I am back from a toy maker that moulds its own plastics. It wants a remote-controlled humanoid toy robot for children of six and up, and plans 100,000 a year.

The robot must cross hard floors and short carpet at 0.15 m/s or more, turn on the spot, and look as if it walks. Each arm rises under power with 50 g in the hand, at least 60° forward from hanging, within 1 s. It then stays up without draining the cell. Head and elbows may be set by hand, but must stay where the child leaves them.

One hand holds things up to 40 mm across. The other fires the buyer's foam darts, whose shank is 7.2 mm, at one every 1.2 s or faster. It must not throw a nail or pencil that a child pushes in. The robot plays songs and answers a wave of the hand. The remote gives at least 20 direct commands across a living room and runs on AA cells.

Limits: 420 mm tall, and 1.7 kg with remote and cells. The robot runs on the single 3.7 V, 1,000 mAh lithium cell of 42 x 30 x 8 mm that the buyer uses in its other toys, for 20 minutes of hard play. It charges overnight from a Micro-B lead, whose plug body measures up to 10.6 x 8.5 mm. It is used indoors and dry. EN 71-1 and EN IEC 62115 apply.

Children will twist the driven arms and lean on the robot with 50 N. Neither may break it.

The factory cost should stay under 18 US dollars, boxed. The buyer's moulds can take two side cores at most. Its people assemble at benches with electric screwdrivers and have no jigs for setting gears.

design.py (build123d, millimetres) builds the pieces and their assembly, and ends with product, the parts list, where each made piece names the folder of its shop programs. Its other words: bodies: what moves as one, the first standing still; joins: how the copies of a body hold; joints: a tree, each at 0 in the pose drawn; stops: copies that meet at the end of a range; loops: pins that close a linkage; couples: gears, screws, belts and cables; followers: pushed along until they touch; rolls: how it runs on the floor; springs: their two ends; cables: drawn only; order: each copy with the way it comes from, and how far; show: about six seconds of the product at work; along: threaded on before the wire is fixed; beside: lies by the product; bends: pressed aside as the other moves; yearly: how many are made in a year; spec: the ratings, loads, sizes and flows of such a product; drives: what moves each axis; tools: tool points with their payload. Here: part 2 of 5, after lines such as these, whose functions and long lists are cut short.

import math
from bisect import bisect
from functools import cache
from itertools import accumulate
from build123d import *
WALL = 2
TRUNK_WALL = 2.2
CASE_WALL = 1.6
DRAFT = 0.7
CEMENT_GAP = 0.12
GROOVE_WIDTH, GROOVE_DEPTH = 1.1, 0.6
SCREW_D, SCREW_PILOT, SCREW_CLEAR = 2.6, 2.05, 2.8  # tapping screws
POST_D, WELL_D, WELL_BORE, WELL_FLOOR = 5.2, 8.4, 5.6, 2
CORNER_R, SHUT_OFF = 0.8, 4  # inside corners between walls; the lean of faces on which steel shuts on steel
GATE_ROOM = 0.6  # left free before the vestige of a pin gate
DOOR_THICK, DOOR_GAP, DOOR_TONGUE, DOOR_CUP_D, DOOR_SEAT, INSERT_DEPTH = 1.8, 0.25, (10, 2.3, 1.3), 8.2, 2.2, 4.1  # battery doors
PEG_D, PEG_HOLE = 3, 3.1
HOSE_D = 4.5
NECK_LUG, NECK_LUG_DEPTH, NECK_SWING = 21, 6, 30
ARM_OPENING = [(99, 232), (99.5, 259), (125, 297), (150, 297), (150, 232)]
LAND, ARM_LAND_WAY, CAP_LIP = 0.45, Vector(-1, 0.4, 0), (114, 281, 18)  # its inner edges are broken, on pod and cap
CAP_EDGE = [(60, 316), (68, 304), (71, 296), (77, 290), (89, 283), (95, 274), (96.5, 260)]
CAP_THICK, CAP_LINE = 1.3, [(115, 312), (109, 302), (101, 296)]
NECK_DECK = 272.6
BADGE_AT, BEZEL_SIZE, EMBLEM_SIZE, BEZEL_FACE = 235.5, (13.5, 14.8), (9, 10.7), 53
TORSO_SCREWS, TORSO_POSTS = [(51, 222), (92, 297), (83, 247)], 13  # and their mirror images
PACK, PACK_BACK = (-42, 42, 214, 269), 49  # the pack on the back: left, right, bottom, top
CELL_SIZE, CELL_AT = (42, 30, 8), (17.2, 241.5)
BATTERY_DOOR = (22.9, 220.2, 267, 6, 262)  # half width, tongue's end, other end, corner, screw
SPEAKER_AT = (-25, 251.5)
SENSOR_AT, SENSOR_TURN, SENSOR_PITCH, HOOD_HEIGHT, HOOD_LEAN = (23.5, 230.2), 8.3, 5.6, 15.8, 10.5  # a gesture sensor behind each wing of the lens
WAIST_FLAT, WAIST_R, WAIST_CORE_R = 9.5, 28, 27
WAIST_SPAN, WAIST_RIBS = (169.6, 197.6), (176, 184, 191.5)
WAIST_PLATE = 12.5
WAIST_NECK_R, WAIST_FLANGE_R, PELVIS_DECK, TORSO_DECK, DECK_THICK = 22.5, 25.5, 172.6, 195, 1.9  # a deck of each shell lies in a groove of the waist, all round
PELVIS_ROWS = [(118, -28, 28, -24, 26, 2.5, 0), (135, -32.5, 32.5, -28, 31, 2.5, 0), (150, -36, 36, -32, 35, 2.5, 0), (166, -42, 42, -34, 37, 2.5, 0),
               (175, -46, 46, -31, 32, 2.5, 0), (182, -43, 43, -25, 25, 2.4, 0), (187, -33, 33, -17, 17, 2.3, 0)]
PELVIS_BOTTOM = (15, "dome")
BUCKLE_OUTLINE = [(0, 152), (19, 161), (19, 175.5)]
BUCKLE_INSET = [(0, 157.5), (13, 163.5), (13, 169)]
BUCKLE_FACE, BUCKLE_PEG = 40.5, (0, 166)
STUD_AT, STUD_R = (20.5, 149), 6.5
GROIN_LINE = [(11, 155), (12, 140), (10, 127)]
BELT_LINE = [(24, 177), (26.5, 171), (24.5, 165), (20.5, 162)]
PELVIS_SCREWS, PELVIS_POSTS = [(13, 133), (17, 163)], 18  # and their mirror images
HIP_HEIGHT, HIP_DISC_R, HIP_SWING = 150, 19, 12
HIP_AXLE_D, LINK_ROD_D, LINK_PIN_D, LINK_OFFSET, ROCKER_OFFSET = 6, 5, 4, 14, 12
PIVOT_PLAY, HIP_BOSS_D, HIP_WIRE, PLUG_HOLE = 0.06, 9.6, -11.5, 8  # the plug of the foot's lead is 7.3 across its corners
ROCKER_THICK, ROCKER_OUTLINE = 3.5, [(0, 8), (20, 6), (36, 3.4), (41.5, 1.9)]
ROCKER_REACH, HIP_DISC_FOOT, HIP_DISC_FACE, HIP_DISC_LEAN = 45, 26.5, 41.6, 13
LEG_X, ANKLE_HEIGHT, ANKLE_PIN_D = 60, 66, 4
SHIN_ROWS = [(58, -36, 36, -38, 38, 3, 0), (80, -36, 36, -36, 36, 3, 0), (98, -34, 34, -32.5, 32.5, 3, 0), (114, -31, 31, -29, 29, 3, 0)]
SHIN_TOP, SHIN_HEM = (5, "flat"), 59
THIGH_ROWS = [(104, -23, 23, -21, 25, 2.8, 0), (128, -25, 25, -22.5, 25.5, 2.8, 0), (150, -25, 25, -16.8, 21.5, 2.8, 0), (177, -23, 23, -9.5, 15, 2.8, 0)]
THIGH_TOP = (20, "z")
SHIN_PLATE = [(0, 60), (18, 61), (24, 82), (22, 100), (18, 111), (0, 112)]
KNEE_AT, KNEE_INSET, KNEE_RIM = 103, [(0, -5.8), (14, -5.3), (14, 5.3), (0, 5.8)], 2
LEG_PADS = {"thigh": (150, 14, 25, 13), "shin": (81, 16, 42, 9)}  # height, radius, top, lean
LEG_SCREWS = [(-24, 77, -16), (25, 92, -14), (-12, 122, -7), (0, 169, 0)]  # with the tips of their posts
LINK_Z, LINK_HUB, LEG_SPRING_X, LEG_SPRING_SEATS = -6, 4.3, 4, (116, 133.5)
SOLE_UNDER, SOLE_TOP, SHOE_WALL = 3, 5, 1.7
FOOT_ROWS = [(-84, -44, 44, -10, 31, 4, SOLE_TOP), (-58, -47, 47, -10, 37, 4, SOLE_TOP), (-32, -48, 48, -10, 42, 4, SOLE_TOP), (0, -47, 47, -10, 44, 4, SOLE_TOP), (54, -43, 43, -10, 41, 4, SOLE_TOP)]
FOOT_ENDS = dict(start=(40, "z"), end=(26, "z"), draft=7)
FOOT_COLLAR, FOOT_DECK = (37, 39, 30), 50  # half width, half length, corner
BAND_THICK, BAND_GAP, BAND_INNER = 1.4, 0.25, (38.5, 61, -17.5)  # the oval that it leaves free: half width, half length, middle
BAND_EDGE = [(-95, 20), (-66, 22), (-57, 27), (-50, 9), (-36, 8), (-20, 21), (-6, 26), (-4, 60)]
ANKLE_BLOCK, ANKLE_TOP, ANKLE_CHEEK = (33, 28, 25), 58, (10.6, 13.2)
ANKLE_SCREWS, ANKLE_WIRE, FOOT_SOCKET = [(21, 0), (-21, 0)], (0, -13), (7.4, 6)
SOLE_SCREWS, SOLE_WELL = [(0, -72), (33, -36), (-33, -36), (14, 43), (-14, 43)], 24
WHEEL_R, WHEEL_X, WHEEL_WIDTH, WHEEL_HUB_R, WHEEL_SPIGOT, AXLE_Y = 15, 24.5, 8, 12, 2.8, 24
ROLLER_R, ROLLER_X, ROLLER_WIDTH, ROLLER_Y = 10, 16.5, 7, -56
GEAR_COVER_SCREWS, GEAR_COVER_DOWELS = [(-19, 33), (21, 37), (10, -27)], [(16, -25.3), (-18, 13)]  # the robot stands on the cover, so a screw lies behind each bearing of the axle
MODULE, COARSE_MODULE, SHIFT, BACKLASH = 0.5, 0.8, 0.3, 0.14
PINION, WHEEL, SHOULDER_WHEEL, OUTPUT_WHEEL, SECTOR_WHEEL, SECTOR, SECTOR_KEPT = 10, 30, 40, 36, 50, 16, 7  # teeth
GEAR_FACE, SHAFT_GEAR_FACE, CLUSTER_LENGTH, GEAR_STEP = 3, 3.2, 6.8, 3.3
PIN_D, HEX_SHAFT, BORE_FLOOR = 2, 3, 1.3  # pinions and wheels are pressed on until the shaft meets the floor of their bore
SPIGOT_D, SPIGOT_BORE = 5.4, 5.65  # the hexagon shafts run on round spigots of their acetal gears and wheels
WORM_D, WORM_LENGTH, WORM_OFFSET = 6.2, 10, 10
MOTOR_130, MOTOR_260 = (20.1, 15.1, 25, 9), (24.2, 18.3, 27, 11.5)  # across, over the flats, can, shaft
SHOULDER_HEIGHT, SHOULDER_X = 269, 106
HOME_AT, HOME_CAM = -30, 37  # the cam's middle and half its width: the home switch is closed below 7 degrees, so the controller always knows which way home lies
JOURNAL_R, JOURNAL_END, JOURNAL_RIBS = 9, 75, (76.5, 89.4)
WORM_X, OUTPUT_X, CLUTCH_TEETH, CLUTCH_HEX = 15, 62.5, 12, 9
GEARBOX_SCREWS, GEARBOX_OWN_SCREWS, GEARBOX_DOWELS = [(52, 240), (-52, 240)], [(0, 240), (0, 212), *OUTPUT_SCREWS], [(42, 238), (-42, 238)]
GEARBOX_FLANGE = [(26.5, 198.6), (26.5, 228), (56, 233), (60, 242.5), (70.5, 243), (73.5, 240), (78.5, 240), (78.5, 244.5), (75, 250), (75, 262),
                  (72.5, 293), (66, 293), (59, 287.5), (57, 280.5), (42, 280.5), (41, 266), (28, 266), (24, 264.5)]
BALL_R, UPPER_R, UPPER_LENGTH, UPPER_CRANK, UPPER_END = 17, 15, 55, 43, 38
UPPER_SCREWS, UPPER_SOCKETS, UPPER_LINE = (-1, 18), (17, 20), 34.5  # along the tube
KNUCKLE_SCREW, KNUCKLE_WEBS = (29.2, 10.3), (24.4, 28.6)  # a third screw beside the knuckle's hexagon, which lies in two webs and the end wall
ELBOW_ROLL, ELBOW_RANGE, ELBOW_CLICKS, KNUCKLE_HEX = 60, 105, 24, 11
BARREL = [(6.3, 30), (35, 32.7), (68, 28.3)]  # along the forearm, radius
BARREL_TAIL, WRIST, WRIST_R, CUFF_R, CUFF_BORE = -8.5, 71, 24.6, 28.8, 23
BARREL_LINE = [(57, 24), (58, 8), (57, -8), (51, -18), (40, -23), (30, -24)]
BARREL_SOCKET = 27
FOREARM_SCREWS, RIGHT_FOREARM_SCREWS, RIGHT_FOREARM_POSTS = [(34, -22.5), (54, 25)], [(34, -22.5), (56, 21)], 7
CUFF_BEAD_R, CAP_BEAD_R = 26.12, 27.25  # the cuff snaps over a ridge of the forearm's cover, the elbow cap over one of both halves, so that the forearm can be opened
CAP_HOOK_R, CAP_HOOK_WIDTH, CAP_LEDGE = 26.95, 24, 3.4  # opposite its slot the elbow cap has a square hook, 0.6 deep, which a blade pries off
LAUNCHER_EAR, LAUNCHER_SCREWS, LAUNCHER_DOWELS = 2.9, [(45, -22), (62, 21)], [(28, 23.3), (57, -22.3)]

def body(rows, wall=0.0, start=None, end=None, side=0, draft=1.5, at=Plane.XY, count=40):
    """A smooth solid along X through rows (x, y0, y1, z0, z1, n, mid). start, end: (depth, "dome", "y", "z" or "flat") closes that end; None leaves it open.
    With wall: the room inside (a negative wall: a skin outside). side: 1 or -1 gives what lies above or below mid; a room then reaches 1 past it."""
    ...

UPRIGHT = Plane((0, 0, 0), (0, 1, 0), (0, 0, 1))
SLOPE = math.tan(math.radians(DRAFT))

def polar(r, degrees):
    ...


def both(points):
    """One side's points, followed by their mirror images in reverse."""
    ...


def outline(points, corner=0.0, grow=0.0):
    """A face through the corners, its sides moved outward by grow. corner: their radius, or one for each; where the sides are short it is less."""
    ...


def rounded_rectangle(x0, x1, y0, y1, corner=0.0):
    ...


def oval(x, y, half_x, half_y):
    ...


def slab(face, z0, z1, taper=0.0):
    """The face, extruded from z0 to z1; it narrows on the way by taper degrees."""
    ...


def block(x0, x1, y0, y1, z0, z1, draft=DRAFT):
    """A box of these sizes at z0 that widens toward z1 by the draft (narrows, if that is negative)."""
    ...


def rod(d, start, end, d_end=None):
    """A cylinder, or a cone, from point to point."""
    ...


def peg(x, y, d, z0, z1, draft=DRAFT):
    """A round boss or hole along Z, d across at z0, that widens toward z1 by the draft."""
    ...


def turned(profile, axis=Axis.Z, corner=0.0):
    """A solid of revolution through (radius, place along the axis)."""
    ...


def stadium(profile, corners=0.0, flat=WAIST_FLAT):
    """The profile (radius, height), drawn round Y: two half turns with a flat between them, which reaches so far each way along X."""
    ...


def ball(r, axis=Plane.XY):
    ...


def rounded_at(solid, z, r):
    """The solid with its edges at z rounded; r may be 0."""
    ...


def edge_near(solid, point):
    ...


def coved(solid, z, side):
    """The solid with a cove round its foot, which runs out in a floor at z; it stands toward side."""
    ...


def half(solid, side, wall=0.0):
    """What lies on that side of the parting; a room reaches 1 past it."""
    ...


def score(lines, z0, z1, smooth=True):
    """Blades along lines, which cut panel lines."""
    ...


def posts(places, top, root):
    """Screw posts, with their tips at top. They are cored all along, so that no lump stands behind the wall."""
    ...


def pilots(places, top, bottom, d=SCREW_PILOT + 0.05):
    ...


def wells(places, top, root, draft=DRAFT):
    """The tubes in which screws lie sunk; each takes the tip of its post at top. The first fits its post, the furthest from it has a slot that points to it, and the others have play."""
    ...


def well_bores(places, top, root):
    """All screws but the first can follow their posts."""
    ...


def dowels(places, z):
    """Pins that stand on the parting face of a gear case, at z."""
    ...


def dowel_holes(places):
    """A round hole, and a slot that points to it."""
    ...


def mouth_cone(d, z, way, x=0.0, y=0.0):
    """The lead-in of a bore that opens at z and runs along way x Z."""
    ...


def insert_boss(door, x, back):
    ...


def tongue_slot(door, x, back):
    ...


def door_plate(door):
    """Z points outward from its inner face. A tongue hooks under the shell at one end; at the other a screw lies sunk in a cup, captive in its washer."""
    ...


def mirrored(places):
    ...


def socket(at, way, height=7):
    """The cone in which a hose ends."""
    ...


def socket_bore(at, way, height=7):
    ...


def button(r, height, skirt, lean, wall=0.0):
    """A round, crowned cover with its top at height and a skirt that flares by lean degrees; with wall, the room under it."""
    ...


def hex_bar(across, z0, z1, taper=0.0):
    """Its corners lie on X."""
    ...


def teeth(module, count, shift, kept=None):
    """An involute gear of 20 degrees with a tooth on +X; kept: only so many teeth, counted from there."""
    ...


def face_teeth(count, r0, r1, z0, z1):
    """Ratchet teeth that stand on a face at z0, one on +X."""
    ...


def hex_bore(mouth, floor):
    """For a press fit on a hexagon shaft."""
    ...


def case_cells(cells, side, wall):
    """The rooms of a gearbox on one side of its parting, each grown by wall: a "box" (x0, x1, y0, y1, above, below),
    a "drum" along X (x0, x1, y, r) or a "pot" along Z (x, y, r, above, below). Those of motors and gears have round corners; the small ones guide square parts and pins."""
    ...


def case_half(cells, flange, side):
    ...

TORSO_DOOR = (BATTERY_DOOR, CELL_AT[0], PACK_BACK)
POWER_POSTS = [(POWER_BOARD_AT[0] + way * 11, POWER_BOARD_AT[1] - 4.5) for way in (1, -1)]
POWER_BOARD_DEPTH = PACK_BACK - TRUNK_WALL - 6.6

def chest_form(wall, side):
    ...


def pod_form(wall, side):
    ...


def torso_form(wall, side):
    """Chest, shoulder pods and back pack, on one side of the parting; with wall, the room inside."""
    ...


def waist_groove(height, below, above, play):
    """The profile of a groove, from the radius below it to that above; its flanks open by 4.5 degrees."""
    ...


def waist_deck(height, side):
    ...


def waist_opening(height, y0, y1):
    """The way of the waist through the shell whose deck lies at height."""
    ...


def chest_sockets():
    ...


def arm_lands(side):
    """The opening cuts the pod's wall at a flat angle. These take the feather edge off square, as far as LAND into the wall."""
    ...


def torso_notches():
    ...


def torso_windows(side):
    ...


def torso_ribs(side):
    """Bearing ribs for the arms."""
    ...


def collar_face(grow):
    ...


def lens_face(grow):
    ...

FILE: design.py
def make_torso_back():
    screws, inner = mirrored(TORSO_SCREWS), TRUNK_WALL - PACK_BACK
    lug = polar(NECK_LUG, NECK_SWING).Y + polar(NECK_LUG_DEPTH, NECK_SWING).X
    stops = [block(way * 14.2, way * 16.4, NECK_DECK - 5.4, NECK_DECK - 1, -lug, -50, 0.55) for way in (1, -1)]
    speaker_seat = peg(*SPEAKER_AT, SPEAKER_D + 2.8, inner + 3, inner - 1, 0) - [peg(*SPEAKER_AT, SPEAKER_D + 0.2, inner + 1, inner + 4, 0), peg(*SPEAKER_AT, SPEAKER_D - 4, inner - 2, inner + 4, 0)]
    bosses = [*wells(screws, TORSO_POSTS, -60), *(peg(x, y, WELL_D, -CASE_WALL, -60) for x, y in GEARBOX_SCREWS), *posts(POWER_POSTS, -POWER_BOARD_DEPTH, -60), insert_boss(*TORSO_DOOR)]
    with BuildPart() as shell:
        add(torso_form(0, -1) + [half(socket(*s), -1) for s in chest_sockets()])
        add(torso_form(TRUNK_WALL, -1) - [*torso_ribs(-1), waist_deck(TORSO_DECK, -1), *stops, speaker_seat, *bosses], mode=Mode.SUBTRACT)
        add(wells(screws, TORSO_POSTS, -2))
        add([*torso_notches(), *torso_windows(-1), tongue_slot(*TORSO_DOOR), *pilots(POWER_POSTS, inner + 0.5, inner - 0.5, 1.9)], mode=Mode.SUBTRACT)
        for land in arm_lands(-1):
            add(land, mode=Mode.SUBTRACT)
    return shell.part


def make_battery_door():
    with BuildPart() as door:
        add(door_plate(BATTERY_DOOR))
        with BuildSketch(Plane.XY.offset(DOOR_THICK)), Locations((0, CELL_AT[1])), GridLocations(1, 3, 1, 5):
            SlotOverall(24, 1.4)
        extrude(amount=0.5)  # grip
    return door.part


def make_sensor_hood():
    """Two black tubes from the board to the lens, the blade between them enters the chest's slot."""
    with BuildPart() as hood:
        with BuildSketch():
            SlotCenterToCenter(SENSOR_PITCH, 6.8)
        extrude(amount=HOOD_HEIGHT + 3, taper=0.55)
        add(hood_top(), mode=Mode.SUBTRACT)
        add(block(-0.6, 0.6, -1.8, 1.8, HOOD_HEIGHT + 1.4, HOOD_HEIGHT - 1))
        add(hood_bores(), mode=Mode.SUBTRACT)
    return hood.part


def hood_top():
    return Pos(0, 0, HOOD_HEIGHT) * Rot(0, HOOD_LEAN, 0) * block(-10, 10, -5, 5, 0, 8, 0)


def hood_bores():
    return [peg(way * SENSOR_PITCH / 2, 0, 4.7, -0.5, HOOD_HEIGHT + 3, -0.55) for way in (1, -1)]


def make_collar():
    with BuildPart() as collar:
        add(chest_form(-0.9, 1) & slab(collar_face(0), 25, 60))
        add([chest_form(0.6, 1), slab(oval(0, BADGE_AT, BEZEL_SIZE[0] + 0.2, BEZEL_SIZE[1] + 0.2), 25, 60)], mode=Mode.SUBTRACT)
    return collar.part


def make_chest_lens():
    with BuildPart() as lens:
        add(chest_form(0, 1) & slab(lens_face(0), 25, 60))
        add(chest_form(1.1, 1), mode=Mode.SUBTRACT)
    return lens.part


def make_bezel():
    (a, b), (c, d) = BEZEL_SIZE, EMBLEM_SIZE
    with BuildPart() as bezel:
        for z, less in ((44, 0), (BEZEL_FACE - 1.5, 0.4), (BEZEL_FACE, 1.8)):
            with BuildSketch(Plane.XY.offset(z)), Locations((0, BADGE_AT)):
                Ellipse(a - less, b - less)
        loft(ruled=True)
        add([chest_form(-CEMENT_GAP, 1), slab(oval(0, BADGE_AT, c - 1.2, d - 1.2), 40, 60), slab(oval(0, BADGE_AT, c + 0.1, d + 0.1), BEZEL_FACE - 1.5, 60)], mode=Mode.SUBTRACT)
    return bezel.part


def make_emblem():
    c, d = EMBLEM_SIZE
    with BuildPart() as emblem:
        for z, size in ((0, 1), (1.4, 0.97), (2.6, 0.76), (3.2, 0.4)):
            with BuildSketch(Plane.XY.offset(z)):
                Ellipse(c * size, d * size)
        loft()
    return emblem.part


def cap_cut():
    """All that lies below the edge of the shoulder cap."""
    with BuildSketch() as below:
        with BuildLine():
            edge = Spline(CAP_EDGE)
            Polyline(edge @ 1, (104, 258.5), (104, 225), (35, 225), (35, 316), edge @ 0)
        make_face()
    return slab(below.face(), -45, 45)


@cache
def cap_shell():
    with BuildPart() as cap:
        add(pod_form(-CEMENT_GAP - CAP_THICK, 0))
        add([cap_cut(), slab(outline(ARM_OPENING), -45, 45)], mode=Mode.SUBTRACT)
        add(pod_form(-CEMENT_GAP, 0), mode=Mode.SUBTRACT)
    return cap.part


def cap_screw_hole():
    return peg(*TORSO_SCREWS[1], WELL_BORE + 1.2, -15, -40)


@cache
def cap_half(side):
    """The left cap is parted as the torso is, and each half is cemented to its own shell; the torso's screw is reached through the back half."""
    with BuildPart() as cap:
        add(cap_shell() & block(30, 140, 240, 330, side * 0.05, side * 50, 0))
        chamfer(edge_near(cap.part, (*CAP_LIP[:2], side * CAP_LIP[2])), 0.7)
        add(score([CAP_LINE], side * 3, side * 45)[0] - pod_form(-CEMENT_GAP - CAP_THICK + 0.35, 0), mode=Mode.SUBTRACT)
        if side < 0:
            add(cap_screw_hole(), mode=Mode.SUBTRACT)
    return cap.part


def make_left_shoulder_cap_front():
    return cap_half(1)


def make_left_shoulder_cap_back():
    return cap_half(-1)


def make_right_shoulder_cap_front():
    return mirror(cap_half(1), Plane.YZ)


def make_right_shoulder_cap_back():
    return mirror(cap_half(-1), Plane.YZ)


# ---------------------------------------------------------------- waist and pelvis

def waist_form(wall):
    """Half of the ribbed ring, with a groove and a flange at each end."""
    (low, high), (a, b, c), crest = WAIST_SPAN, WAIST_RIBS, WAIST_R
    if wall:
        neck, belly = WAIST_NECK_R - wall, WAIST_CORE_R - wall - 0.4
        foot, head = PELVIS_DECK + DECK_THICK / 2 + wall, TORSO_DECK - DECK_THICK / 2 - wall
        return half(stadium([(0, low - 3), (neck, low - 3), (neck, foot), (belly, foot + 0.4), (belly, head - 0.4), (neck, head), (neck, high + 3), (0, high + 3)]), 1, wall)
    ribs = [(crest, a), (crest, b - 0.8), (crest - 1.9, b), (crest, b + 0.8), (crest, c - 0.8), (crest - 1.9, c), (WAIST_CORE_R, c + 0.6)]
    lower, upper = waist_groove(PELVIS_DECK, WAIST_FLANGE_R, WAIST_CORE_R, 0.08), waist_groove(TORSO_DECK, WAIST_CORE_R, WAIST_FLANGE_R, 0.08)
    profile = [(0, low - 2), (WAIST_FLANGE_R, low), *lower, *ribs, *upper, (WAIST_FLANGE_R, high), (0, high + 2)]
    return half(stadium(profile, [0, 0, 0.4, 0, 0, 0.4, 1.5, 2, 0, 2, 2, 0, 0, 0.4, 0, 0, 0.4, 0, 0]), 1)


def make_waist_half():
    with BuildPart() as waist:
        add(waist_form(0))
        add(block(-WAIST_PLATE, WAIST_PLATE, WAIST_RIBS[0] + 1, WAIST_RIBS[2] + 1, WAIST_R + 0.05, WAIST_R - 3, 0))
        add(waist_form(1.8), mode=Mode.SUBTRACT)
    return waist.part


@cache
def pelvis_form(wall, side):
    return body(PELVIS_ROWS, wall, start=PELVIS_BOTTOM, side=side, at=UPRIGHT)


def pelvis_notches():
    return [waist_opening(PELVIS_DECK, WAIST_SPAN[0] - 0.6, 195), *(rod(2 * HIP_DISC_R + 0.3, (way * HIP_DISC_FOOT, HIP_HEIGHT, 0), (way * 55, HIP_HEIGHT, 0)) for way in (1, -1))]


def pelvis_windows(side):
    return [peg(*BUCKLE_PEG, PEG_HOLE, 30, 45, 0)] if side > 0 else well_bores(mirrored(PELVIS_SCREWS), PELVIS_POSTS, -50)


def make_pelvis_front():
    screws, studs, seat = mirrored(PELVIS_SCREWS), mirrored([STUD_AT]), ROCKER_OFFSET + 1.8
    pivot = [peg(0, HIP_HEIGHT, POST_D, seat - 3.6, 45, 0.55), block(-0.65, 0.65, HIP_HEIGHT - 11, HIP_HEIGHT + 11, seat, 45, 0.55)]
    with BuildPart() as shell:
        add(pelvis_form(0, 1))
        add([peg(x, y, 2 * STUD_R, 38, 22, 2) & pelvis_form(-1.3, 1) for x, y in studs])
        rings = [peg(x, y, 10, 22, 45, 0) - peg(x, y, 10 - 2 * GROOVE_WIDTH, 21, 46, 0) + score([[(x - 3, y - 3), (x + 3, y + 3)]], 22, 45) for x, y in studs]
        add([ring - pelvis_form(-0.7, 1) for ring in rings], mode=Mode.SUBTRACT)
        add([blade - pelvis_form(GROOVE_DEPTH, 1) for blade in score([[(way * x, y) for x, y in line] for line in (GROIN_LINE, BELT_LINE) for way in (1, -1)], 5, 45)], mode=Mode.SUBTRACT)
        add(pelvis_form(WALL, 1) - [*posts(screws, PELVIS_POSTS, 45), *pivot, waist_deck(PELVIS_DECK, 1)], mode=Mode.SUBTRACT)
        add([*pelvis_notches(), *pelvis_windows(1), *pilots([(0, HIP_HEIGHT)], seat - 3.6, seat + 16)], mode=Mode.SUBTRACT)
    return shell.part


def make_pelvis_back():
    cheeks = [block(way * (HIP_DISC_FOOT - 2), way * (HIP_DISC_FOOT - 0.5), HIP_HEIGHT - 6, HIP_HEIGHT + 6, 0, -45, 0.55) for way in (1, -1)]
    across = (-HIP_DISC_FOOT, HIP_HEIGHT), (HIP_DISC_FOOT, HIP_HEIGHT)
    r = LINK_ROD_D / 2 + 0.05
    seats = [rod(HIP_AXLE_D + 0.2, (*across[0], 0), (*across[1], 0)), block(-HIP_DISC_FOOT, HIP_DISC_FOOT, HIP_HEIGHT - r, HIP_HEIGHT + r, -LINK_OFFSET - r - 0.1, 1, 0.55)]
    with BuildPart() as shell:
        add(pelvis_form(0, -1))
        add(pelvis_form(WALL, -1) - [*wells(mirrored(PELVIS_SCREWS), PELVIS_POSTS, -45, 1), *cheeks, waist_deck(PELVIS_DECK, -1)], mode=Mode.SUBTRACT)
        add(wells(mirrored(PELVIS_SCREWS), PELVIS_POSTS, -2, 1))
        add([*pelvis_notches(), *pelvis_windows(-1), *seats], mode=Mode.SUBTRACT)
    return shell.part


def buckle_form(wall):
    return slab(outline(both(BUCKLE_OUTLINE), 2.2 - wall, -wall), 26 - wall, BUCKLE_FACE - wall * 1.3, 3)


def make_buckle():
    with BuildPart() as buckle:
        add(buckle_form(0))
        add([buckle_form(1.5), pelvis_form(-CEMENT_GAP, 1), slab(outline(both(BUCKLE_INSET), 1, 0.1), BUCKLE_FACE - 0.5, 45)], mode=Mode.SUBTRACT)
        add(peg(*BUCKLE_PEG, PEG_D, 34.5, BUCKLE_FACE - 1, 0))
        add(peg(*BUCKLE_PEG, 2.4, BUCKLE_FACE - 0.5 - GATE_ROOM, BUCKLE_FACE, 15), mode=Mode.SUBTRACT)  # for the inset's gate
    return buckle.part


def make_buckle_inset():
    with BuildPart() as inset:
        extrude(outline(both(BUCKLE_INSET), 1), amount=1.5, dir=(0, 0, 1))
        chamfer(inset.edges().group_by(Axis.Z)[-1], 0.4)
    return inset.part


def make_hip_rocker():
    """It turns on a post in the pelvis; its balls lie in slots of the thighs. Each arm gives 0.008 mm a newton."""
    with BuildPart() as rocker:
        with BuildSketch(Plane.XY.offset(-ROCKER_THICK / 2)):
            add(outline(both([*ROCKER_OUTLINE, *((x, -y) for x, y in reversed(ROCKER_OUTLINE))]), [16, 0, 0, 0, 0, 0, 0] * 2))
            Circle(POST_D / 2 + 0.11, mode=Mode.SUBTRACT)
        extrude(amount=ROCKER_THICK)
        add([rod(3.2, (way * (ROCKER_REACH - 8), 0, 0), (way * ROCKER_REACH, 0, 0)) for way in (1, -1)])
        with Locations((ROCKER_REACH, 0), (-ROCKER_REACH, 0)):
            Sphere(2.1)
    return rocker.part


def hip_disc_form(wall):
    """About the hip's axis, with Z from the middle of the robot; its face leans as the thigh does."""
    cup = peg(0, 0, 2 * (HIP_DISC_R - wall), HIP_DISC_FOOT - bool(wall), 52, -DRAFT)
    return cup - Pos(0, 0, HIP_DISC_FACE - wall) * Rot(HIP_DISC_LEAN, 0, 0) * block(-30, 30, -30, 30, 0, 30, 0)


def hip_disc_windows():
    return [block(-ROCKER_OFFSET - 2.6, -ROCKER_OFFSET + 2.6, -5.4, 5.4, 35, 50, 0), peg(0, HIP_WIRE, PLUG_HOLE, 33, 50, 0), peg(0, 0, HIP_BOSS_D + 2.2, HIP_DISC_FACE + 0.45, 50, 0)]


def hip_disc_bores():
    return [peg(0, 0, HIP_AXLE_D, 43, HIP_DISC_FOOT - 1, 0.55), peg(LINK_OFFSET, 0, LINK_ROD_D, 43, 34, 0.55)]


def make_left_hip_disc():
    with BuildPart() as disc:
        add(hip_disc_form(0))
        fillet(disc.edges().filter_by(GeomType.LINE, reverse=True).sort_by(Axis.Z)[-1], 1.5)
        add(hip_disc_form(1.8) - [peg(0, 0, HIP_BOSS_D, HIP_DISC_FOOT, 50), peg(LINK_OFFSET, 0, LINK_ROD_D + 3.2, 36, 50), block(LINK_OFFSET, HIP_DISC_R, -3.8, 3.8, 36, 50)], mode=Mode.SUBTRACT)
        add(peg(0, 0, HIP_BOSS_D, HIP_DISC_FACE + 0.45, HIP_DISC_FACE - 1.5, 0))
        add([*hip_disc_windows(), *hip_disc_bores()], mode=Mode.SUBTRACT)
    return disc.part


def make_right_hip_disc():
    return mirror(make_left_hip_disc(), Plane.XY)


# ---------------------------------------------------------------- legs

SHIN_FRONT = Plane((0, 0, 0), (0, 0, 1), (-1, 0, 0))


@cache
def shin_form(wall, side):
    return body(SHIN_ROWS, wall, end=SHIN_TOP, side=side, at=UPRIGHT, count=30)


@cache
def thigh_form(wall, side):
    return body(THIGH_ROWS, wall, end=THIGH_TOP, side=side, at=UPRIGHT)


@cache
def leg_form(wall, side):
    drafted = block(-60, 60, 40, SHIN_ROWS[-1][0] - wall - 0.03, -side * 1.5, side * 60, -1)
    return (shin_form(wall, side) & drafted) + thigh_form(wall, side)


def knee_opening(grow):
    return slab(Pos(0, KNEE_AT) * outline(both(KNEE_INSET), [0, 5, 5, 0, 5, 5], grow), 26, 42)


def leg_notches():
    return [SHIN_FRONT * knee_opening(0.1)]


def leg_windows(side):
    """The hem, the drafted holes, and the straight ones."""
    hem = block(-50, 50, 45, SHIN_HEM, -side * 0.5, side * 50)
    if side > 0:
        return [hem, *well_bores(LEG_SCREWS, 0, 50), *(peg(0, pad[0], PEG_HOLE, pad[2] - 11, 45, 0) for pad in LEG_PADS.values())]
    with BuildSketch() as stop_slot:
        SlotArc(Edge.make_circle(LINK_OFFSET, start_angle=-HIP_SWING + 0.3, end_angle=HIP_SWING - 0.3), LINK_ROD_D + 0.25)
    return [hem, Pos(0, HIP_HEIGHT) * slab(stop_slot.face(), -10, -25, -0.55), peg(0, HIP_HEIGHT + HIP_WIRE, PLUG_HOLE, -8, -25, 0),
            block(-ROCKER_OFFSET - 3, -ROCKER_OFFSET + 2.6, HIP_HEIGHT - 2.15, HIP_HEIGHT + 2.15, -8, -25, 0)]


def leg_spring_seat(side):
    """The inner half has a ledge with a web under it and two lips; a rib of the outer half closes the pocket."""
    x, y, near, far = LEG_SPRING_X, LEG_SPRING_SEATS[0], LINK_Z + 4.5, LINK_Z - 4.9
    if side > 0:
        return [block(x - 0.6, x + 0.6, y + 0.3, y + 5, 0, 40, 0.55)]
    return [block(x - 6.2, x + 4.9, y - 1.8, y - 0.07, near, -40, 0.55), block(x - 6.2, x - 4.9, y - 1.8, y + 4, near, -40, 0.55),
            block(x - 0.6, x + 0.6, y - 9, y - 1, near, -40, 0.55), block(x - 0.6, x + 0.6, y - 1, y + 4, far, -40, 0.55)]


def leg_shell(side):
    """Thigh and shin of the left leg in one: the outer half (1) or the inner (-1). The hip axle bears in the wall of each, 35 mm apart."""
    cheek, face, this_half = ANKLE_CHEEK[1] + 0.5, HIP_DISC_FACE + 0.7 - LEG_X, block(-50, 50, 50, 120, 0, side * 50, 0)
    if side > 0:
        inside = [*wells(LEG_SCREWS, 0, 50), peg(0, HIP_HEIGHT, HIP_BOSS_D, 0, 30), block(LINK_OFFSET - 0.6, LINK_OFFSET + 0.6, HIP_HEIGHT - 5, HIP_HEIGHT + 5, 0, 30)]
    else:
        inside = [*posts(LEG_SCREWS, 0, -50), peg(0, HIP_HEIGHT, HIP_BOSS_D, -3, -30), block(LINK_OFFSET - 5, LINK_OFFSET + 8, HIP_HEIGHT - 8, HIP_HEIGHT + 8, LINK_Z - LINK_HUB - 0.4, -30)]
    with BuildPart() as shell:
        add(leg_form(0, side))
        add(SHIN_FRONT * slab(outline(both(SHIN_PLATE), 3), 15, 45) & shin_form(-1.2, 0) & this_half)
        add(SHIN_FRONT * knee_opening(KNEE_RIM) & shin_form(-1.9, 0) & this_half)
        add(leg_form(WALL, side) - [*inside, *leg_spring_seat(side), peg(0, ANKLE_HEIGHT, 7.6, side * cheek, side * 50)], mode=Mode.SUBTRACT)
        if side > 0:
            add(wells(LEG_SCREWS, 0, 2))
            add([peg(0, HIP_HEIGHT, HIP_AXLE_D + PIVOT_PLAY, HIP_AXLE_LENGTH / 2 - LEG_X + 0.4, -1, 0.55), mouth_cone(HIP_AXLE_D + 0.4, 0, 1, 0, HIP_HEIGHT)], mode=Mode.SUBTRACT)
        else:
            add(peg(0, HIP_HEIGHT, HIP_BOSS_D, face, face + 4, 0))
            add([peg(0, HIP_HEIGHT, HIP_BOSS_D + 1, face, face - 3, 0), peg(0, HIP_HEIGHT, HIP_AXLE_D + PIVOT_PLAY - 0.02, face - 1, -2, 0.55)], mode=Mode.SUBTRACT)
        add([*leg_notches(), *leg_windows(side), peg(0, ANKLE_HEIGHT, ANKLE_PIN_D + 0.03, side * 30.4, side * 13, 0.55), peg(0, ANKLE_HEIGHT, 3.2, side * 35.4, side * 30)], mode=Mode.SUBTRACT)
    return shell.part


@cache
def make_left_leg_outer():
    return leg_shell(1)


@cache
def make_left_leg_inner():
    return leg_shell(-1)


def make_right_leg_outer():
    return mirror(make_left_leg_outer(), Plane.XY)


def make_right_leg_inner():
    return mirror(make_left_leg_inner(), Plane.XY)


def pad_form(which, wall):
    height, r, top, lean = LEG_PADS[which]
    return Pos(0, height, top) * Rot(-lean, 0, 0) * button(r - 1, 0, 9, 20, wall)

def leg_pad(which):
    height, _, top, _ = LEG_PADS[which]
    with BuildPart() as pad:
        add(pad_form(which, 0))
        add([pad_form(which, 1.4), (thigh_form if which == "thigh" else shin_form)(-CEMENT_GAP, 1)], mode=Mode.SUBTRACT)
        add(peg(0, height, PEG_D - 0.1, top - (6.5 if which == "thigh" else 9), top - 0.8, 0.55))
    return pad.part


def make_thigh_pad():
    return leg_pad("thigh")


def make_shin_pad():
    return leg_pad("shin")


def knee_skin(wall):
    return SHIN_FRONT.to_local_coords(shin_form(wall, 0))


def make_knee_inset():
    with BuildPart() as inset:
        add(knee_opening(0) & knee_skin(-1.7))
        add(knee_skin(0.9), mode=Mode.SUBTRACT)
        add(knee_opening(0) & block(11.6, 15, KNEE_AT - 1.5, KNEE_AT + 1.5, 30.2, 32))  # a flat pad on its back takes the gate
    return inset.part


def make_leg_link():
    """With the leg it makes a parallelogram, which keeps the sole flat. It hangs close to the hip disc; the leg's spring presses on its arm."""
    length, x, seat = HIP_HEIGHT - ANKLE_HEIGHT, LEG_SPRING_X - LINK_OFFSET, LEG_SPRING_SEATS[1] - ANKLE_HEIGHT
    with BuildPart() as link:
        with BuildSketch(Plane.XY.offset(-1.5)):
            with Locations((0, length / 2)):
                SlotCenterToCenter(length, LINK_ROD_D + 4, rotation=90)
            add(outline([(0, seat), (x + 3.2, seat), (x + 2.8, seat - 3.5), (x - 2.8, seat - 3.5), (x - 3.2, seat), (x - 4.5, seat), (x - 4.5, seat + 2.2), (0, seat + 12)]))
        extrude(amount=3)
        for way in (1, -1):
            add([*(peg(0, y, d + 3.5, way * LINK_HUB, 0) for y, d in ((0, LINK_PIN_D), (length, LINK_ROD_D))), block(-1, 1, 3, length - 3.4, way * (LINK_HUB - 0.2), 0),
                 block(x - 4.4, 0, seat + 0.06, seat + 2.1, way * (LINK_HUB - 0.2), 0)])  # hubs, rib and the spring's seat
        add([peg(0, y, d + PIVOT_PLAY, 0, way * 6, 0.55) for y, d in ((0, LINK_PIN_D), (length, LINK_ROD_D)) for way in (1, -1)], mode=Mode.SUBTRACT)
    return link.part


# ---------------------------------------------------------------- feet

@cache
def shoe_form(wall):
    return body(FOOT_ROWS, wall, side=1, at=UPRIGHT, count=48, **FOOT_ENDS)


@cache
def foot_form(wall):
    x, y, corner = FOOT_COLLAR
    collar = slab(rounded_rectangle(wall - x, x - wall, wall - y, y - wall, corner - wall), 28, FOOT_DECK - wall, 4)
    return shoe_form(min(wall, SHOE_WALL)) + rounded_at(collar, FOOT_DECK - wall, 1 if wall else 1.5)


def foot_windows():
    return [peg(*ANKLE_WIRE, 5, 46, 52, 0), *(peg(x, y, SCREW_CLEAR, 46, 52, 0) for x, y in ANKLE_SCREWS)]


def make_foot_cover():
    keepers = [block(way * 9, way * 10.3, ROLLER_Y - 3, ROLLER_Y + 3, ROLLER_R + PIN_D / 2 + 0.03, 45, 0.55) for way in (1, -1)]
    with BuildPart() as cover:
        add(foot_form(0))
        add(foot_form(WALL) - [*posts(SOLE_SCREWS, SOLE_WELL, 50), *keepers], mode=Mode.SUBTRACT)
        add(foot_windows(), mode=Mode.SUBTRACT)
    return cover.part


def band_cut():
    """All that lies under and behind the band's outer edge."""
    return Plane.YZ * slab(outline([*BAND_EDGE, (70, 60), (70, -5), (-95, -5)], [0, 30, 1.5, 3, 6, 20, 3, 0, 0, 0, 0]), -60, 60)


def band_opening():
    x, y, middle = BAND_INNER
    return Solid.make_loft([(Pos(0, middle, z) * Rot(0, 0, 90) * oval(0, 0, y + more, x + more)).outer_wire() for z, more in ((20, -1.8), (55, 1.8))], True)


def make_foot_band():
    with BuildPart() as band:
        add(shoe_form(-BAND_GAP - BAND_THICK))
        add([band_cut(), band_opening()], mode=Mode.SUBTRACT)
        add(shoe_form(-BAND_GAP), mode=Mode.SUBTRACT)
    return band.part


def ankle_form(wall):
    x, y, corner = ANKLE_BLOCK
    form = slab(rounded_rectangle(wall - x, x - wall, wall - y, y - wall, corner - wall), FOOT_DECK - bool(wall), ANKLE_TOP - wall, 2)
    return rounded_at(form, ANKLE_TOP - wall, 1 if wall else 2)


def ankle_holes(way):
    """The ankle pin runs in them; the link's grooved pin is pressed in."""
    sizes, outer = ((ANKLE_PIN_D + PIVOT_PLAY, 0), (LINK_PIN_D - 0.04, LINK_OFFSET)), way * ANKLE_CHEEK[1]
    return [rod(d, (0, y, ANKLE_HEIGHT), (way * 18, y, ANKLE_HEIGHT)) + rod(d, (outer - way * 0.4, y, ANKLE_HEIGHT), (outer + way * 0.3, y, ANKLE_HEIGHT), d + 1.4) for d, y in sizes]


def foot_socket_hole():
    (x, y), (wide, deep) = ANKLE_WIRE, FOOT_SOCKET
    return block(x - wide / 2 - 0.05, x + wide / 2 + 0.05, y - deep / 2 - 0.05, y + deep / 2 + 0.05, 54, 60, 0)


def make_ankle_block():
    with BuildPart() as ankle:
        add(ankle_form(0))
        add(ankle_form(1.8) - posts(ANKLE_SCREWS, FOOT_DECK, ANKLE_TOP), mode=Mode.SUBTRACT)
        middle = -LINK_Z - LINK_HUB - 0.3
        add([coved(block(x0, x1, -5.5, LINK_OFFSET + 5, ANKLE_HEIGHT + 5, ANKLE_TOP - 1), ANKLE_TOP, 1) for x0, x1 in (ANKLE_CHEEK, (-middle, middle), [-x for x in ANKLE_CHEEK])])
        add([*ankle_holes(1), *ankle_holes(-1), foot_socket_hole(), *pilots(ANKLE_SCREWS, ANKLE_TOP - 2.3, ANKLE_TOP - 1.4, 1.9)], mode=Mode.SUBTRACT)
    return ankle.part


FOOT_GEARS_Y = [AXLE_Y - k * MODULE * (PINION + WHEEL) / 2 for k in (4, 3, 2, 1, 0)]  # motor, three pins, axle
FOOT_MOTOR_X, FOOT_GEAR_X = 1, 3.3
FOOT_CELLS = [("box", FOOT_MOTOR_X - MOTOR_130[2] - 0.2, FOOT_MOTOR_X + 0.15, FOOT_GEARS_Y[0] - 7.6, FOOT_GEARS_Y[0] + 7.6, 10.1, 10.1),
              ("box", 2.9, 17.1, FOOT_GEARS_Y[0] - 3.8, AXLE_Y + 8.5, 8.6, 10), ("box", 2.1 - WHEEL_X, 1.2, AXLE_Y - 3, AXLE_Y + 3, 3, 10),
              ("box", 18.8, WHEEL_X - 2.1, AXLE_Y - 3, AXLE_Y + 3, 3, 10), *(("drum", -0.2, 20.2, y, PIN_D / 2 + 0.03) for y in FOOT_GEARS_Y[1:4])]


def foot_case_notches(side):
    y = FOOT_GEARS_Y[0]
    return [rod(SPIGOT_BORE, (-26, AXLE_Y, 0), (26, AXLE_Y, 0)), rod(6.3, (0, y, 0), (4, y, 0)), block(-26.5, -23, y - 2.7, y + 2.7, side * 7.8, -side, SHUT_OFF)]


def sole_windows():
    wheels = [block(way * (WHEEL_X - 0.25), way * (WHEEL_X + WHEEL_WIDTH + 1), AXLE_Y - 12.2, AXLE_Y + 12.2, 1, SOLE_TOP + 0.1, 0) for way in (1, -1)]
    return wheels + [block(way * (ROLLER_X - 0.3), way * (ROLLER_X + ROLLER_WIDTH + 0.3), ROLLER_Y - 9.6, ROLLER_Y + 9.6, 1, SOLE_TOP + 0.1, 0) for way in (1, -1)]


def make_sole():
    """The lower half of the foot's gearbox is moulded on it."""
    up, wall, top = Pos(0, 0, WHEEL_R), CASE_WALL, ROLLER_R + 2.5
    with BuildPart() as sole:
        extrude(shoe_form(0).faces().filter_by(Plane.XY).sort_by(SortBy.AREA)[-1], amount=SOLE_TOP - SOLE_UNDER, dir=(0, 0, -1))
        for kind, x0, x1, *rest in FOOT_CELLS:
            y0, y1 = rest[:2] if kind == "box" else (rest[0] - rest[1], rest[0] + rest[1])
            for a, b in [(x0, x1)] if kind == "box" else [(x0, x0 + 1), (x1 - 1, x1)]:
                add(block(a - wall, b + wall, y0 - wall, y1 + wall, WHEEL_R, SOLE_TOP - 1))
        add([block(way * a, way * b, ROLLER_Y - 2.8, ROLLER_Y + 2.8, top, SOLE_TOP - 1) for way in (1, -1) for a, b in ((ROLLER_X - 2.2, ROLLER_X - 0.45), (ROLLER_X + ROLLER_WIDTH + 0.45, 27.8))])
        add([*wells(SOLE_SCREWS, SOLE_WELL, SOLE_TOP - 1), *(coved(post, SOLE_TOP, 1) for post in posts(GEAR_COVER_SCREWS, WHEEL_R, SOLE_TOP - 1))])
        add([*(peg(x, y, 3.8, WHEEL_R, SOLE_TOP - 1) for x, y in GEAR_COVER_DOWELS), *dowels(GEAR_COVER_DOWELS, WHEEL_R)])
        for room in (*case_cells(FOOT_CELLS, -1, 0), *foot_case_notches(-1)):
            add(up * room, mode=Mode.SUBTRACT)
        add(block(-26.2, 26.2, ROLLER_Y - 1.03, ROLLER_Y + 1.03, ROLLER_R - 1.03, top + 1), mode=Mode.SUBTRACT)
        add([*sole_windows(), *well_bores(SOLE_SCREWS, SOLE_WELL, 1)], mode=Mode.SUBTRACT)
    return sole.part


def make_gear_cover():
    flange = outline([(-26, -26), (4, -26), (5, -32), (17, -32), (22, -23), (24.1, 19), (24.1, 40.2), (19, 40.2), (15, 36.2), (-24.1, 36.2), (-24.1, -3), (-26, -6)], 1.5)
    with BuildPart() as cover:
        add(case_half(FOOT_CELLS, flange, 1))
        add([*foot_case_notches(1), *dowel_holes(GEAR_COVER_DOWELS), *(peg(x, y, SCREW_CLEAR, -1, 3, 0) for x, y in GEAR_COVER_SCREWS)], mode=Mode.SUBTRACT)
    return cover.part


def spoked_disc(r, width, hub_r):
    """Rim, web and hub, drafted from the middle."""
    dip = width / 2 * SLOPE
    with BuildPart() as disc:
        add(turned([(0, 0), (hub_r, 0), (hub_r + 0.2, width / 2 - 0.9), (r - 1.8, width / 2 - 0.9), (r - 1.6, 0), (r - dip, 0), (r, width / 2), (0, width / 2)]))
        mirror(about=Plane.XY.offset(width / 2))
    return disc.solid()


def make_wheel():
    with BuildPart() as wheel:
        add(spoked_disc(WHEEL_HUB_R, WHEEL_WIDTH, 3.4))
        add(peg(0, 0, SPIGOT_D, -WHEEL_SPIGOT, 1, 0.55))
        add(hex_bore(-WHEEL_SPIGOT, WHEEL_WIDTH - BORE_FLOOR), mode=Mode.SUBTRACT)
    return wheel.part


def make_tyre():
    with BuildPart() as tyre:
        add(turned([(WHEEL_HUB_R - 0.3, 0), (WHEEL_R, 0), (WHEEL_R, WHEEL_WIDTH), (WHEEL_HUB_R - 0.3, WHEEL_WIDTH)], corner=[0, 2.6, 2.6, 0]))
    return tyre.part


def make_roller():
    with BuildPart() as roller:
        add(spoked_disc(ROLLER_R, ROLLER_WIDTH, 2.6))
        add(peg(0, 0, PIN_D + 0.2, -1, ROLLER_WIDTH + 1, 0), mode=Mode.SUBTRACT)
    return roller.part


# ---------------------------------------------------------------- shoulder gearbox

SHAFT_HEIGHT = SHOULDER_HEIGHT - COARSE_MODULE * (PINION + OUTPUT_WHEEL) / 2
WORM_HEIGHT = SHAFT_HEIGHT - MODULE * (PINION + SHOULDER_WHEEL) / 2
MOTOR_FACE = WORM_HEIGHT - 10.2
CLUSTER_X, COLLAR_X, HOME_SWITCH = WORM_X - GEAR_FACE / 2, 41, (39, SHOULDER_HEIGHT - 8.2)
SHOULDER_GEAR_X = CLUSTER_X + CLUSTER_LENGTH - SHAFT_GEAR_FACE
SHAFT_SPAN = (SHOULDER_GEAR_X + BORE_FLOOR, 71.5)
SHOULDER_SIDE = [("box", WORM_X - 9.2, WORM_X + 9.2, MOTOR_FACE - MOTOR_260[2] - 0.15, MOTOR_FACE + 0.15, WORM_OFFSET + 12.15, 12.15 - WORM_OFFSET),
                 ("box", WORM_X - 3.6, WORM_X + 3.6, MOTOR_FACE + 2, WORM_HEIGHT + 5.8, WORM_OFFSET + 3.6, 0),
                 ("box", CLUSTER_X - 0.35, CLUSTER_X + CLUSTER_LENGTH + 0.2, MOTOR_FACE + 1.9, SHAFT_HEIGHT + 10.9, 11, 11),
                 ("drum", 7.8, 24.2, WORM_HEIGHT, PIN_D / 2 + 0.03),
                 ("drum", CLUSTER_X + CLUSTER_LENGTH, SHAFT_SPAN[1] + BORE_FLOOR + 0.3, SHAFT_HEIGHT, SPIGOT_BORE / 2),
                 ("drum", OUTPUT_X - 1.2, 70.9, SHAFT_HEIGHT, 5.6), ("drum", OUTPUT_X - 1.6, 70.9, SHOULDER_HEIGHT, 15.6), ("drum", 44.3, OUTPUT_X, SHOULDER_HEIGHT, 9.4),
                 ("box", HOME_SWITCH[0] - 8.1, HOME_SWITCH[0] + 0.1, HOME_SWITCH[1] - 2.55, HOME_SWITCH[1] + 2.55, 2.55, 2.55),
                 ("box", HOME_SWITCH[0] + 1.8, HOME_SWITCH[0] + 10, HOME_SWITCH[1] - 2.55, HOME_SWITCH[1] + 2.55, 2.55, 2.55)]
SHOULDER_CELLS = [*SHOULDER_SIDE, *((kind, -x1, -x0, *rest) for kind, x0, x1, *rest in SHOULDER_SIDE)]


def shoulder_case_notches(side):
    h, (x, y), rear = SHOULDER_HEIGHT, HOME_SWITCH, MOTOR_FACE - MOTOR_260[2]
    leaning = block(COLLAR_X - 0.7, 76, h - 10, h + 10, side * 7, -side * 7, SHUT_OFF)
    notches = [rod(12.25, (70, h, 0), (78, h, 0)) & leaning, rod(8.85, (COLLAR_X - 3, h, 0), (45, h, 0)) & leaning, block(x - 1, 45, y - 1.1, y + 1.1, side * 2, -side), block(x - 16, x - 7, y - 1.3, y + 1.3, side * 2.2, -side)]
    if side > 0:
        notches += [block(WORM_X - 3.3, WORM_X + 3.3, MOTOR_FACE - 1, MOTOR_FACE + 3, WORM_OFFSET + 3.3, -1), block(WORM_X - 2.7, WORM_X + 2.7, rear - 2.5, rear + 1, WORM_OFFSET + 9.6, -1, SHUT_OFF)]
    return [*notches, *(n.mirror(Plane.YZ) for n in notches)]


def make_gearbox_front():
    screws = [*GEARBOX_SCREWS, *GEARBOX_OWN_SCREWS]
    with BuildPart() as case:
        add(case_half(SHOULDER_CELLS, outline(both(GEARBOX_FLANGE), 1), 1))
        add([peg(x, y, POST_D, 9.5, 1) for x, y in screws])
        add([*shoulder_case_notches(1), *dowel_holes(GEARBOX_DOWELS), *pilots(screws, 0, 8.2)], mode=Mode.SUBTRACT)
    return case.part


def make_gearbox_back():
    with BuildPart() as case:
        add(case_half(SHOULDER_CELLS, outline(both(GEARBOX_FLANGE), 1), -1))
        add(dowels(GEARBOX_DOWELS, 0))
        add([*shoulder_case_notches(-1), *(peg(x, y, SCREW_CLEAR, 1, -3, 0) for x, y in (*GEARBOX_SCREWS, *GEARBOX_OWN_SCREWS))], mode=Mode.SUBTRACT)
    return case.part


# The clutch's pieces have Z from the middle of the robot. Under 37 to 44 N of the spring its face teeth slip at 0.41 to 0.49 N m.
CLUTCH_FACE, CLUTCH_RISE, SLEEVE_END, HUB_FLANGE = OUTPUT_X + 4.5, 1.2, 47, 70.6


def make_output_gear():
    with BuildPart() as gear:
        extrude(Pos(0, 0, OUTPUT_X) * teeth(COARSE_MODULE, OUTPUT_WHEEL, -SHIFT), amount=CLUTCH_FACE - OUTPUT_X, dir=(0, 0, 1))
        add(face_teeth(CLUTCH_TEETH, 5, 9.4, CLUTCH_FACE, CLUTCH_FACE + CLUTCH_RISE))
        add(peg(0, 0, 22, OUTPUT_X - 1, OUTPUT_X + 2, 0) - peg(0, 0, 9.6, OUTPUT_X - 2, OUTPUT_X + 3, 0), mode=Mode.SUBTRACT)  # seat of the spring
        add(peg(0, 0, 7.2, OUTPUT_X - 1, CLUTCH_FACE + 2, 0), mode=Mode.SUBTRACT)
    return gear.part


def make_clutch_hub():
    flange = CLUTCH_FACE + CLUTCH_RISE + 0.02
    with BuildPart() as hub:
        add(turned([(0, SLEEVE_END), (3.29, SLEEVE_END), (3.5, flange), (10, flange), (10, HUB_FLANGE), (6, HUB_FLANGE), (6, 73.4), (0, 73.4)]))
        add(hex_bar(CLUTCH_HEX, 73, 81, 0.6).rotate(Axis.Z, HOME_AT))
        add([tooth.rotate(Axis.Z, 180 / CLUTCH_TEETH) for tooth in face_teeth(CLUTCH_TEETH, 5, 9.4, flange, CLUTCH_FACE + 0.02)])
        add([peg(0, 0, 3.6, 58, 82, 2), *pilots([(0, 0)], SLEEVE_END, 56), block(-5, -2.5, -5, 5, SLEEVE_END - 1, SLEEVE_END + 2.2, 0)], mode=Mode.SUBTRACT)
    return hub.part


def make_clutch_collar():
    """It holds the spring, is the hub's inner journal, and its cam presses the home switch."""
    with BuildPart() as collar:
        add(turned([(2.8, COLLAR_X), (4.25, COLLAR_X), (4.3, 44.6), (6.5, 44.6), (6.45, SLEEVE_END + 2), (1.4, SLEEVE_END + 2), (1.4, SLEEVE_END - 2), (2.75, SLEEVE_END - 2)]))
        flank = [tuple(polar(6, HOME_CAM + 18))[:2], tuple(polar(13, HOME_CAM - 17))[:2]]
        add(peg(0, 0, 18, 44.6, 47.6, 0) & slab(outline([*flank, *((x, -y) for x, y in reversed(flank))]), 44.6, 47.6))
        add(peg(0, 0, 6.75, SLEEVE_END, SLEEVE_END + 3, 0) - block(-5, -2.55, -5, 5, SLEEVE_END - 1, SLEEVE_END + 4, 0), mode=Mode.SUBTRACT)
    return collar.part


# ---------------------------------------------------------------- upper arm and elbow

TUBE = Location((0, 0, 0), (0, 0, UPPER_CRANK))


def on_tube(along, across=0.0):
    return (TUBE * Pos(along, across)).position


def upper_sockets():
    return [(on_tube(along, way * UPPER_R), polar(1, UPPER_CRANK + way * 90), 4.5) for along, way in zip(UPPER_SOCKETS, (1, -1))]


@cache
def upper_form(wall, side):
    end, (a, b), r = JOURNAL_END - SHOULDER_X, (x - SHOULDER_X for x in JOURNAL_RIBS), JOURNAL_R
    if wall:
        journal = [(0, end + 6.4 + wall), (r - wall, end + 6.6 + wall), (r - wall, -8), (0, -8)]
    else:
        journal = [(0, end - 0.2), (r, end), (r, a + 2), (r + 1.6, a + 2.1), (r + 1.6, b - 0.5), (r, b - 0.4), (r, -8), (0, -8)]
    seam = [] if wall else [(UPPER_R, UPPER_LINE - 0.6), (UPPER_R - 0.5, UPPER_LINE - 0.4), (UPPER_R - 0.5, UPPER_LINE + 0.4), (UPPER_R, UPPER_LINE + 0.6)]
    tube = TUBE * turned([(0, 0), (UPPER_R - wall, 0), *seam, (UPPER_R - wall, UPPER_END - wall - 0.4), (0, UPPER_END - wall)], Axis.X)
    return half(ball(BALL_R - wall, Plane(origin=(0, 0, 0), x_dir=(0, 0, -side), z_dir=(1, 0, 0))) + [turned(journal, Axis.X), tube], side, wall)


def upper_notches():
    end = JOURNAL_END - SHOULDER_X
    wires = [TUBE * rod(4, (KNUCKLE_WEBS[0] - 1, -9.8, 0), (UPPER_END + 1, -9.8, 0)), rod(4, (end + 9.6, 0, 0), (end + 9.6, -12, 0))]
    return [Plane.YZ * hex_bar(CLUTCH_HEX + 0.1, end - 1, end + 6.3), TUBE * (Plane.YZ * hex_bar(KNUCKLE_HEX + 0.1, KNUCKLE_WEBS[0] - 1, UPPER_END + 1)), *wires, *(socket_bore(*s) for s in upper_sockets())]


UPPER_POSTS = [tuple(on_tube(*place))[:2] for place in (*((along, 0) for along in UPPER_SCREWS), KNUCKLE_SCREW)]


def upper_shell(side):
    webs = [TUBE * block(along, along + 2, -20, 20, 0, side * 20) for along in KNUCKLE_WEBS]
    bosses = [*wells(UPPER_POSTS[:2], 0, 20), peg(*UPPER_POSTS[2], WELL_D, 0, 20)] if side > 0 else [*posts(UPPER_POSTS[:2], 0, -20), peg(*UPPER_POSTS[2], POST_D + 1, 0, -20)]
    with BuildPart() as shell:
        add(upper_form(0, side) + [half(socket(*s), side) for s in upper_sockets()])
        add(upper_form(1.8, side) - [*webs, *bosses], mode=Mode.SUBTRACT)
        if side > 0:
            add(wells(UPPER_POSTS[:2], 0, 2))
        add([*upper_notches(), *(well_bores(UPPER_POSTS, 0, 20) if side > 0 else pilots(UPPER_POSTS[2:], 0, -7))], mode=Mode.SUBTRACT)
    return shell.part


def make_upper_arm_cover():
    return upper_shell(1)


def make_upper_arm_shell():
    return upper_shell(-1)


CLICK_FACE, CLICK_RISE, CLICK_KEY, KNUCKLE_SEAT, CLICK_SPRING_SEAT = 1.5, 0.8, 2.7, -7, 17


def make_elbow_knuckle():
    """Its hexagon lies in the upper arm, its eye on the forearm's post."""
    near = UPPER_LENGTH - UPPER_END + WALL
    with BuildPart() as knuckle:
        Cylinder(12.5, 2 * CLICK_FACE)
        add([peg(0, 0, 12.6, KNUCKLE_SEAT, 0), block(-14, -8, -5, 5, -CLICK_FACE, CLICK_FACE, 0), *(block(-15, -4.6, way * 2, way * 3.9, KNUCKLE_SEAT + 0.6, 0) for way in (1, -1))])
        add([Plane.YZ * hex_bar(KNUCKLE_HEX, -12.4, -31.5), Plane.YZ * hex_bar(KNUCKLE_HEX + 3, -near - 0.2, -near - 2.2) & block(-near - 2.1, -near - 0.3, -9, 9, 7, -7, 0)])
        add(face_teeth(ELBOW_CLICKS, 6.8, 11.4, CLICK_FACE, CLICK_FACE + CLICK_RISE))
        add([peg(0, 0, 9.15, 2, KNUCKLE_SEAT - 1, 0.55), *(block(a, b, -2.7, 2.7, way * 1.1, way * 7, 2) for way in (1, -1) for a, b in ((-29.8, -near - 2.4), (-near + 0.2, -14.6)))], mode=Mode.SUBTRACT)
    return knuckle.part


def make_click_disc():
    face, key = CLICK_FACE + CLICK_RISE + 0.02, CLICK_KEY + 0.17
    with BuildPart() as disc:
        add(turned([(0, face), (11.8, face), (11.8, face + 2.2), (5.35, face + 2.2), (5.35, face + 3.6), (0, face + 3.6)]))
        add([tooth.rotate(Axis.Z, 180 / ELBOW_CLICKS) for tooth in face_teeth(ELBOW_CLICKS, 6.8, 11.4, face, CLICK_FACE + 0.02)])
        add([block(-key, key, -key, key, 0, 8, 0), block(-key, key, -key, key, face + 3.2, face + 4, 35)], mode=Mode.SUBTRACT)
    return disc.part


# ---------------------------------------------------------------- forearm

@cache
def barrel_form(wall, side):
    (x0, r0), _, (x1, r1) = BARREL
    with BuildPart() as barrel:
        with BuildSketch():
            with BuildLine():
                if wall:
                    belly = ThreePointArc((x0 + wall, r0 - wall + 0.3), (BARREL[1][0], BARREL[1][1] - wall), (x1 - wall, r1 - wall + 0.5))
                    Polyline(belly @ 1, (x1 - 0.2, WRIST_R + 2.2 - wall), (WRIST + 2.3 - wall, WRIST_R + 2.2 - wall), (WRIST + 2.4 - wall, CUFF_BORE - 0.2), (WRIST + 4, CUFF_BORE - 0.2), (WRIST + 4, 0),
                             (BARREL_TAIL - 1, 0), (BARREL_TAIL - 1, 26 - wall), (x0, 27.4 - wall), belly @ 0)
                else:
                    belly = ThreePointArc(BARREL)
                    seat = CUFF_BEAD_R - 0.08
                    ridge = [(WRIST - 0.9, seat), (WRIST - 0.5, CUFF_BEAD_R + 0.35), (WRIST + 1.5, CUFF_BEAD_R + 0.35)] if side < 0 else []
                    Polyline(belly @ 1, (x1 + 0.1, seat), *ridge, (WRIST + 2.2, seat), (WRIST + 3.4, 0), (BARREL_TAIL - 1.5, 0),
                             (BARREL_TAIL, 26), (CAP_LEDGE - 0.15, CAP_BEAD_R + 0.3), (CAP_LEDGE - 0.05, CAP_HOOK_R - 0.1), (x0 - 0.2, CAP_HOOK_R - 0.1), belly @ 0)
            make_face()
        revolve(axis=Axis.X)
    return half(barrel.solid(), side, wall)


def barrel_socket(hand):
    return ((BARREL_SOCKET, 0, 32), (0, 0, 1)) if hand == "left" else ((BARREL_SOCKET, -32, 0), (0, -1, 0))


def barrel_notches(hand):
    """The way of the upper arm; its end is the elbow's stop."""
    way = polar(1, 180 - ELBOW_RANGE)
    fan = slab(outline([(-20, 17), tuple(way * 17.6)[:2], tuple(way * 45)[:2], (-20, 45)]), -UPPER_R - 0.3, UPPER_R + 0.3)
    mouths = [rod(2 * CUFF_BORE - 0.4, (WRIST, 0, 0), (WRIST + 6, 0, 0)), rod(48, (BARREL_TAIL - 3, 0, 0), (BARREL_TAIL + 0.2, 0, 0))]
    return [fan, rod(2 * UPPER_R + 0.2, way * 17.5, way * 45), *mouths, *([socket_bore(*barrel_socket(hand))] if hand == "right" else [])]


def forearm_screws(hand):
    """The places, and the heights at which posts and wells end. The launcher's ears lie between those of the left forearm."""
    return (FOREARM_SCREWS, LAUNCHER_EAR, -LAUNCHER_EAR) if hand == "left" else (RIGHT_FOREARM_SCREWS, RIGHT_FOREARM_POSTS, RIGHT_FOREARM_POSTS)


def barrel_windows(hand, side):
    screws, _, seat = forearm_screws(hand)
    if side > 0:
        return [peg(BARREL_SOCKET, 0, HOSE_D + 0.1, 28, 42, 0.55)] if hand == "left" else []
    return [*well_bores(screws, seat, -40), *well_bores([(0, 0)], 1.2, -12), peg(0, 0, 8.6, KNUCKLE_SEAT - 2.2, -35)]


def barrel_shell(hand, side):
    screws, tip, seat = forearm_screws(hand)
    grips = [*(block(WRIST - 3.7, WRIST - 2.4, way * 20.8, way * 30, 0, side * 20, 0.55) for way in (1, -1)), block(WRIST - 3.7, WRIST + 1, -1.4, 1.4, side * 22.6, side * 30, 0)]
    if side > 0:
        inside = [*posts(screws, tip, 40), block(-CLICK_KEY, CLICK_KEY, -CLICK_KEY, CLICK_KEY, 1.5, 40, 0.55), block(-CLICK_KEY, CLICK_KEY, -CLICK_KEY, CLICK_KEY, 1.5, 1.2, -45),
                  block(-7.4, 7.4, -0.7, 0.7, CLICK_SPRING_SEAT, 40), block(-0.7, 0.7, -7.4, 7.4, CLICK_SPRING_SEAT, 40)]
    else:
        inside = [*wells(screws, seat, -40), peg(0, 0, 12.4, KNUCKLE_SEAT - 0.02, -40)]
    with BuildPart() as shell:
        add(barrel_form(0, side))
        if side > 0:
            add(score([BARREL_LINE], 5, 40)[0] - barrel_form(GROOVE_DEPTH, 1), mode=Mode.SUBTRACT)
        if hand == "right" or side > 0:
            add(half(socket(*barrel_socket(hand)), side))
        add(barrel_form(WALL, side) - [*inside, *grips], mode=Mode.SUBTRACT)
        if side < 0:
            add([peg(0, 0, 8.85, 0.7, KNUCKLE_SEAT - 1, 0.55), rod(8.85, (0, 0, 0.7), (0, 0, 1.2), 7.85), *(wells(screws, seat, -2) if hand == "right" else [])])
        add([*barrel_notches(hand), *barrel_windows(hand, side), *(pilots([(0, 0)], 1.2, 21) if side > 0 else [])], mode=Mode.SUBTRACT)
        if hand == "left" and side < 0:
            add(block(*CHANNEL, -WING_ROOM - CASE_WALL - 1.2, 0, seat - 0.2, -0.5), mode=Mode.SUBTRACT)  # a well's rim makes way for the launcher
    return shell.part


def make_left_forearm_shell():
    return barrel_shell("left", 1)
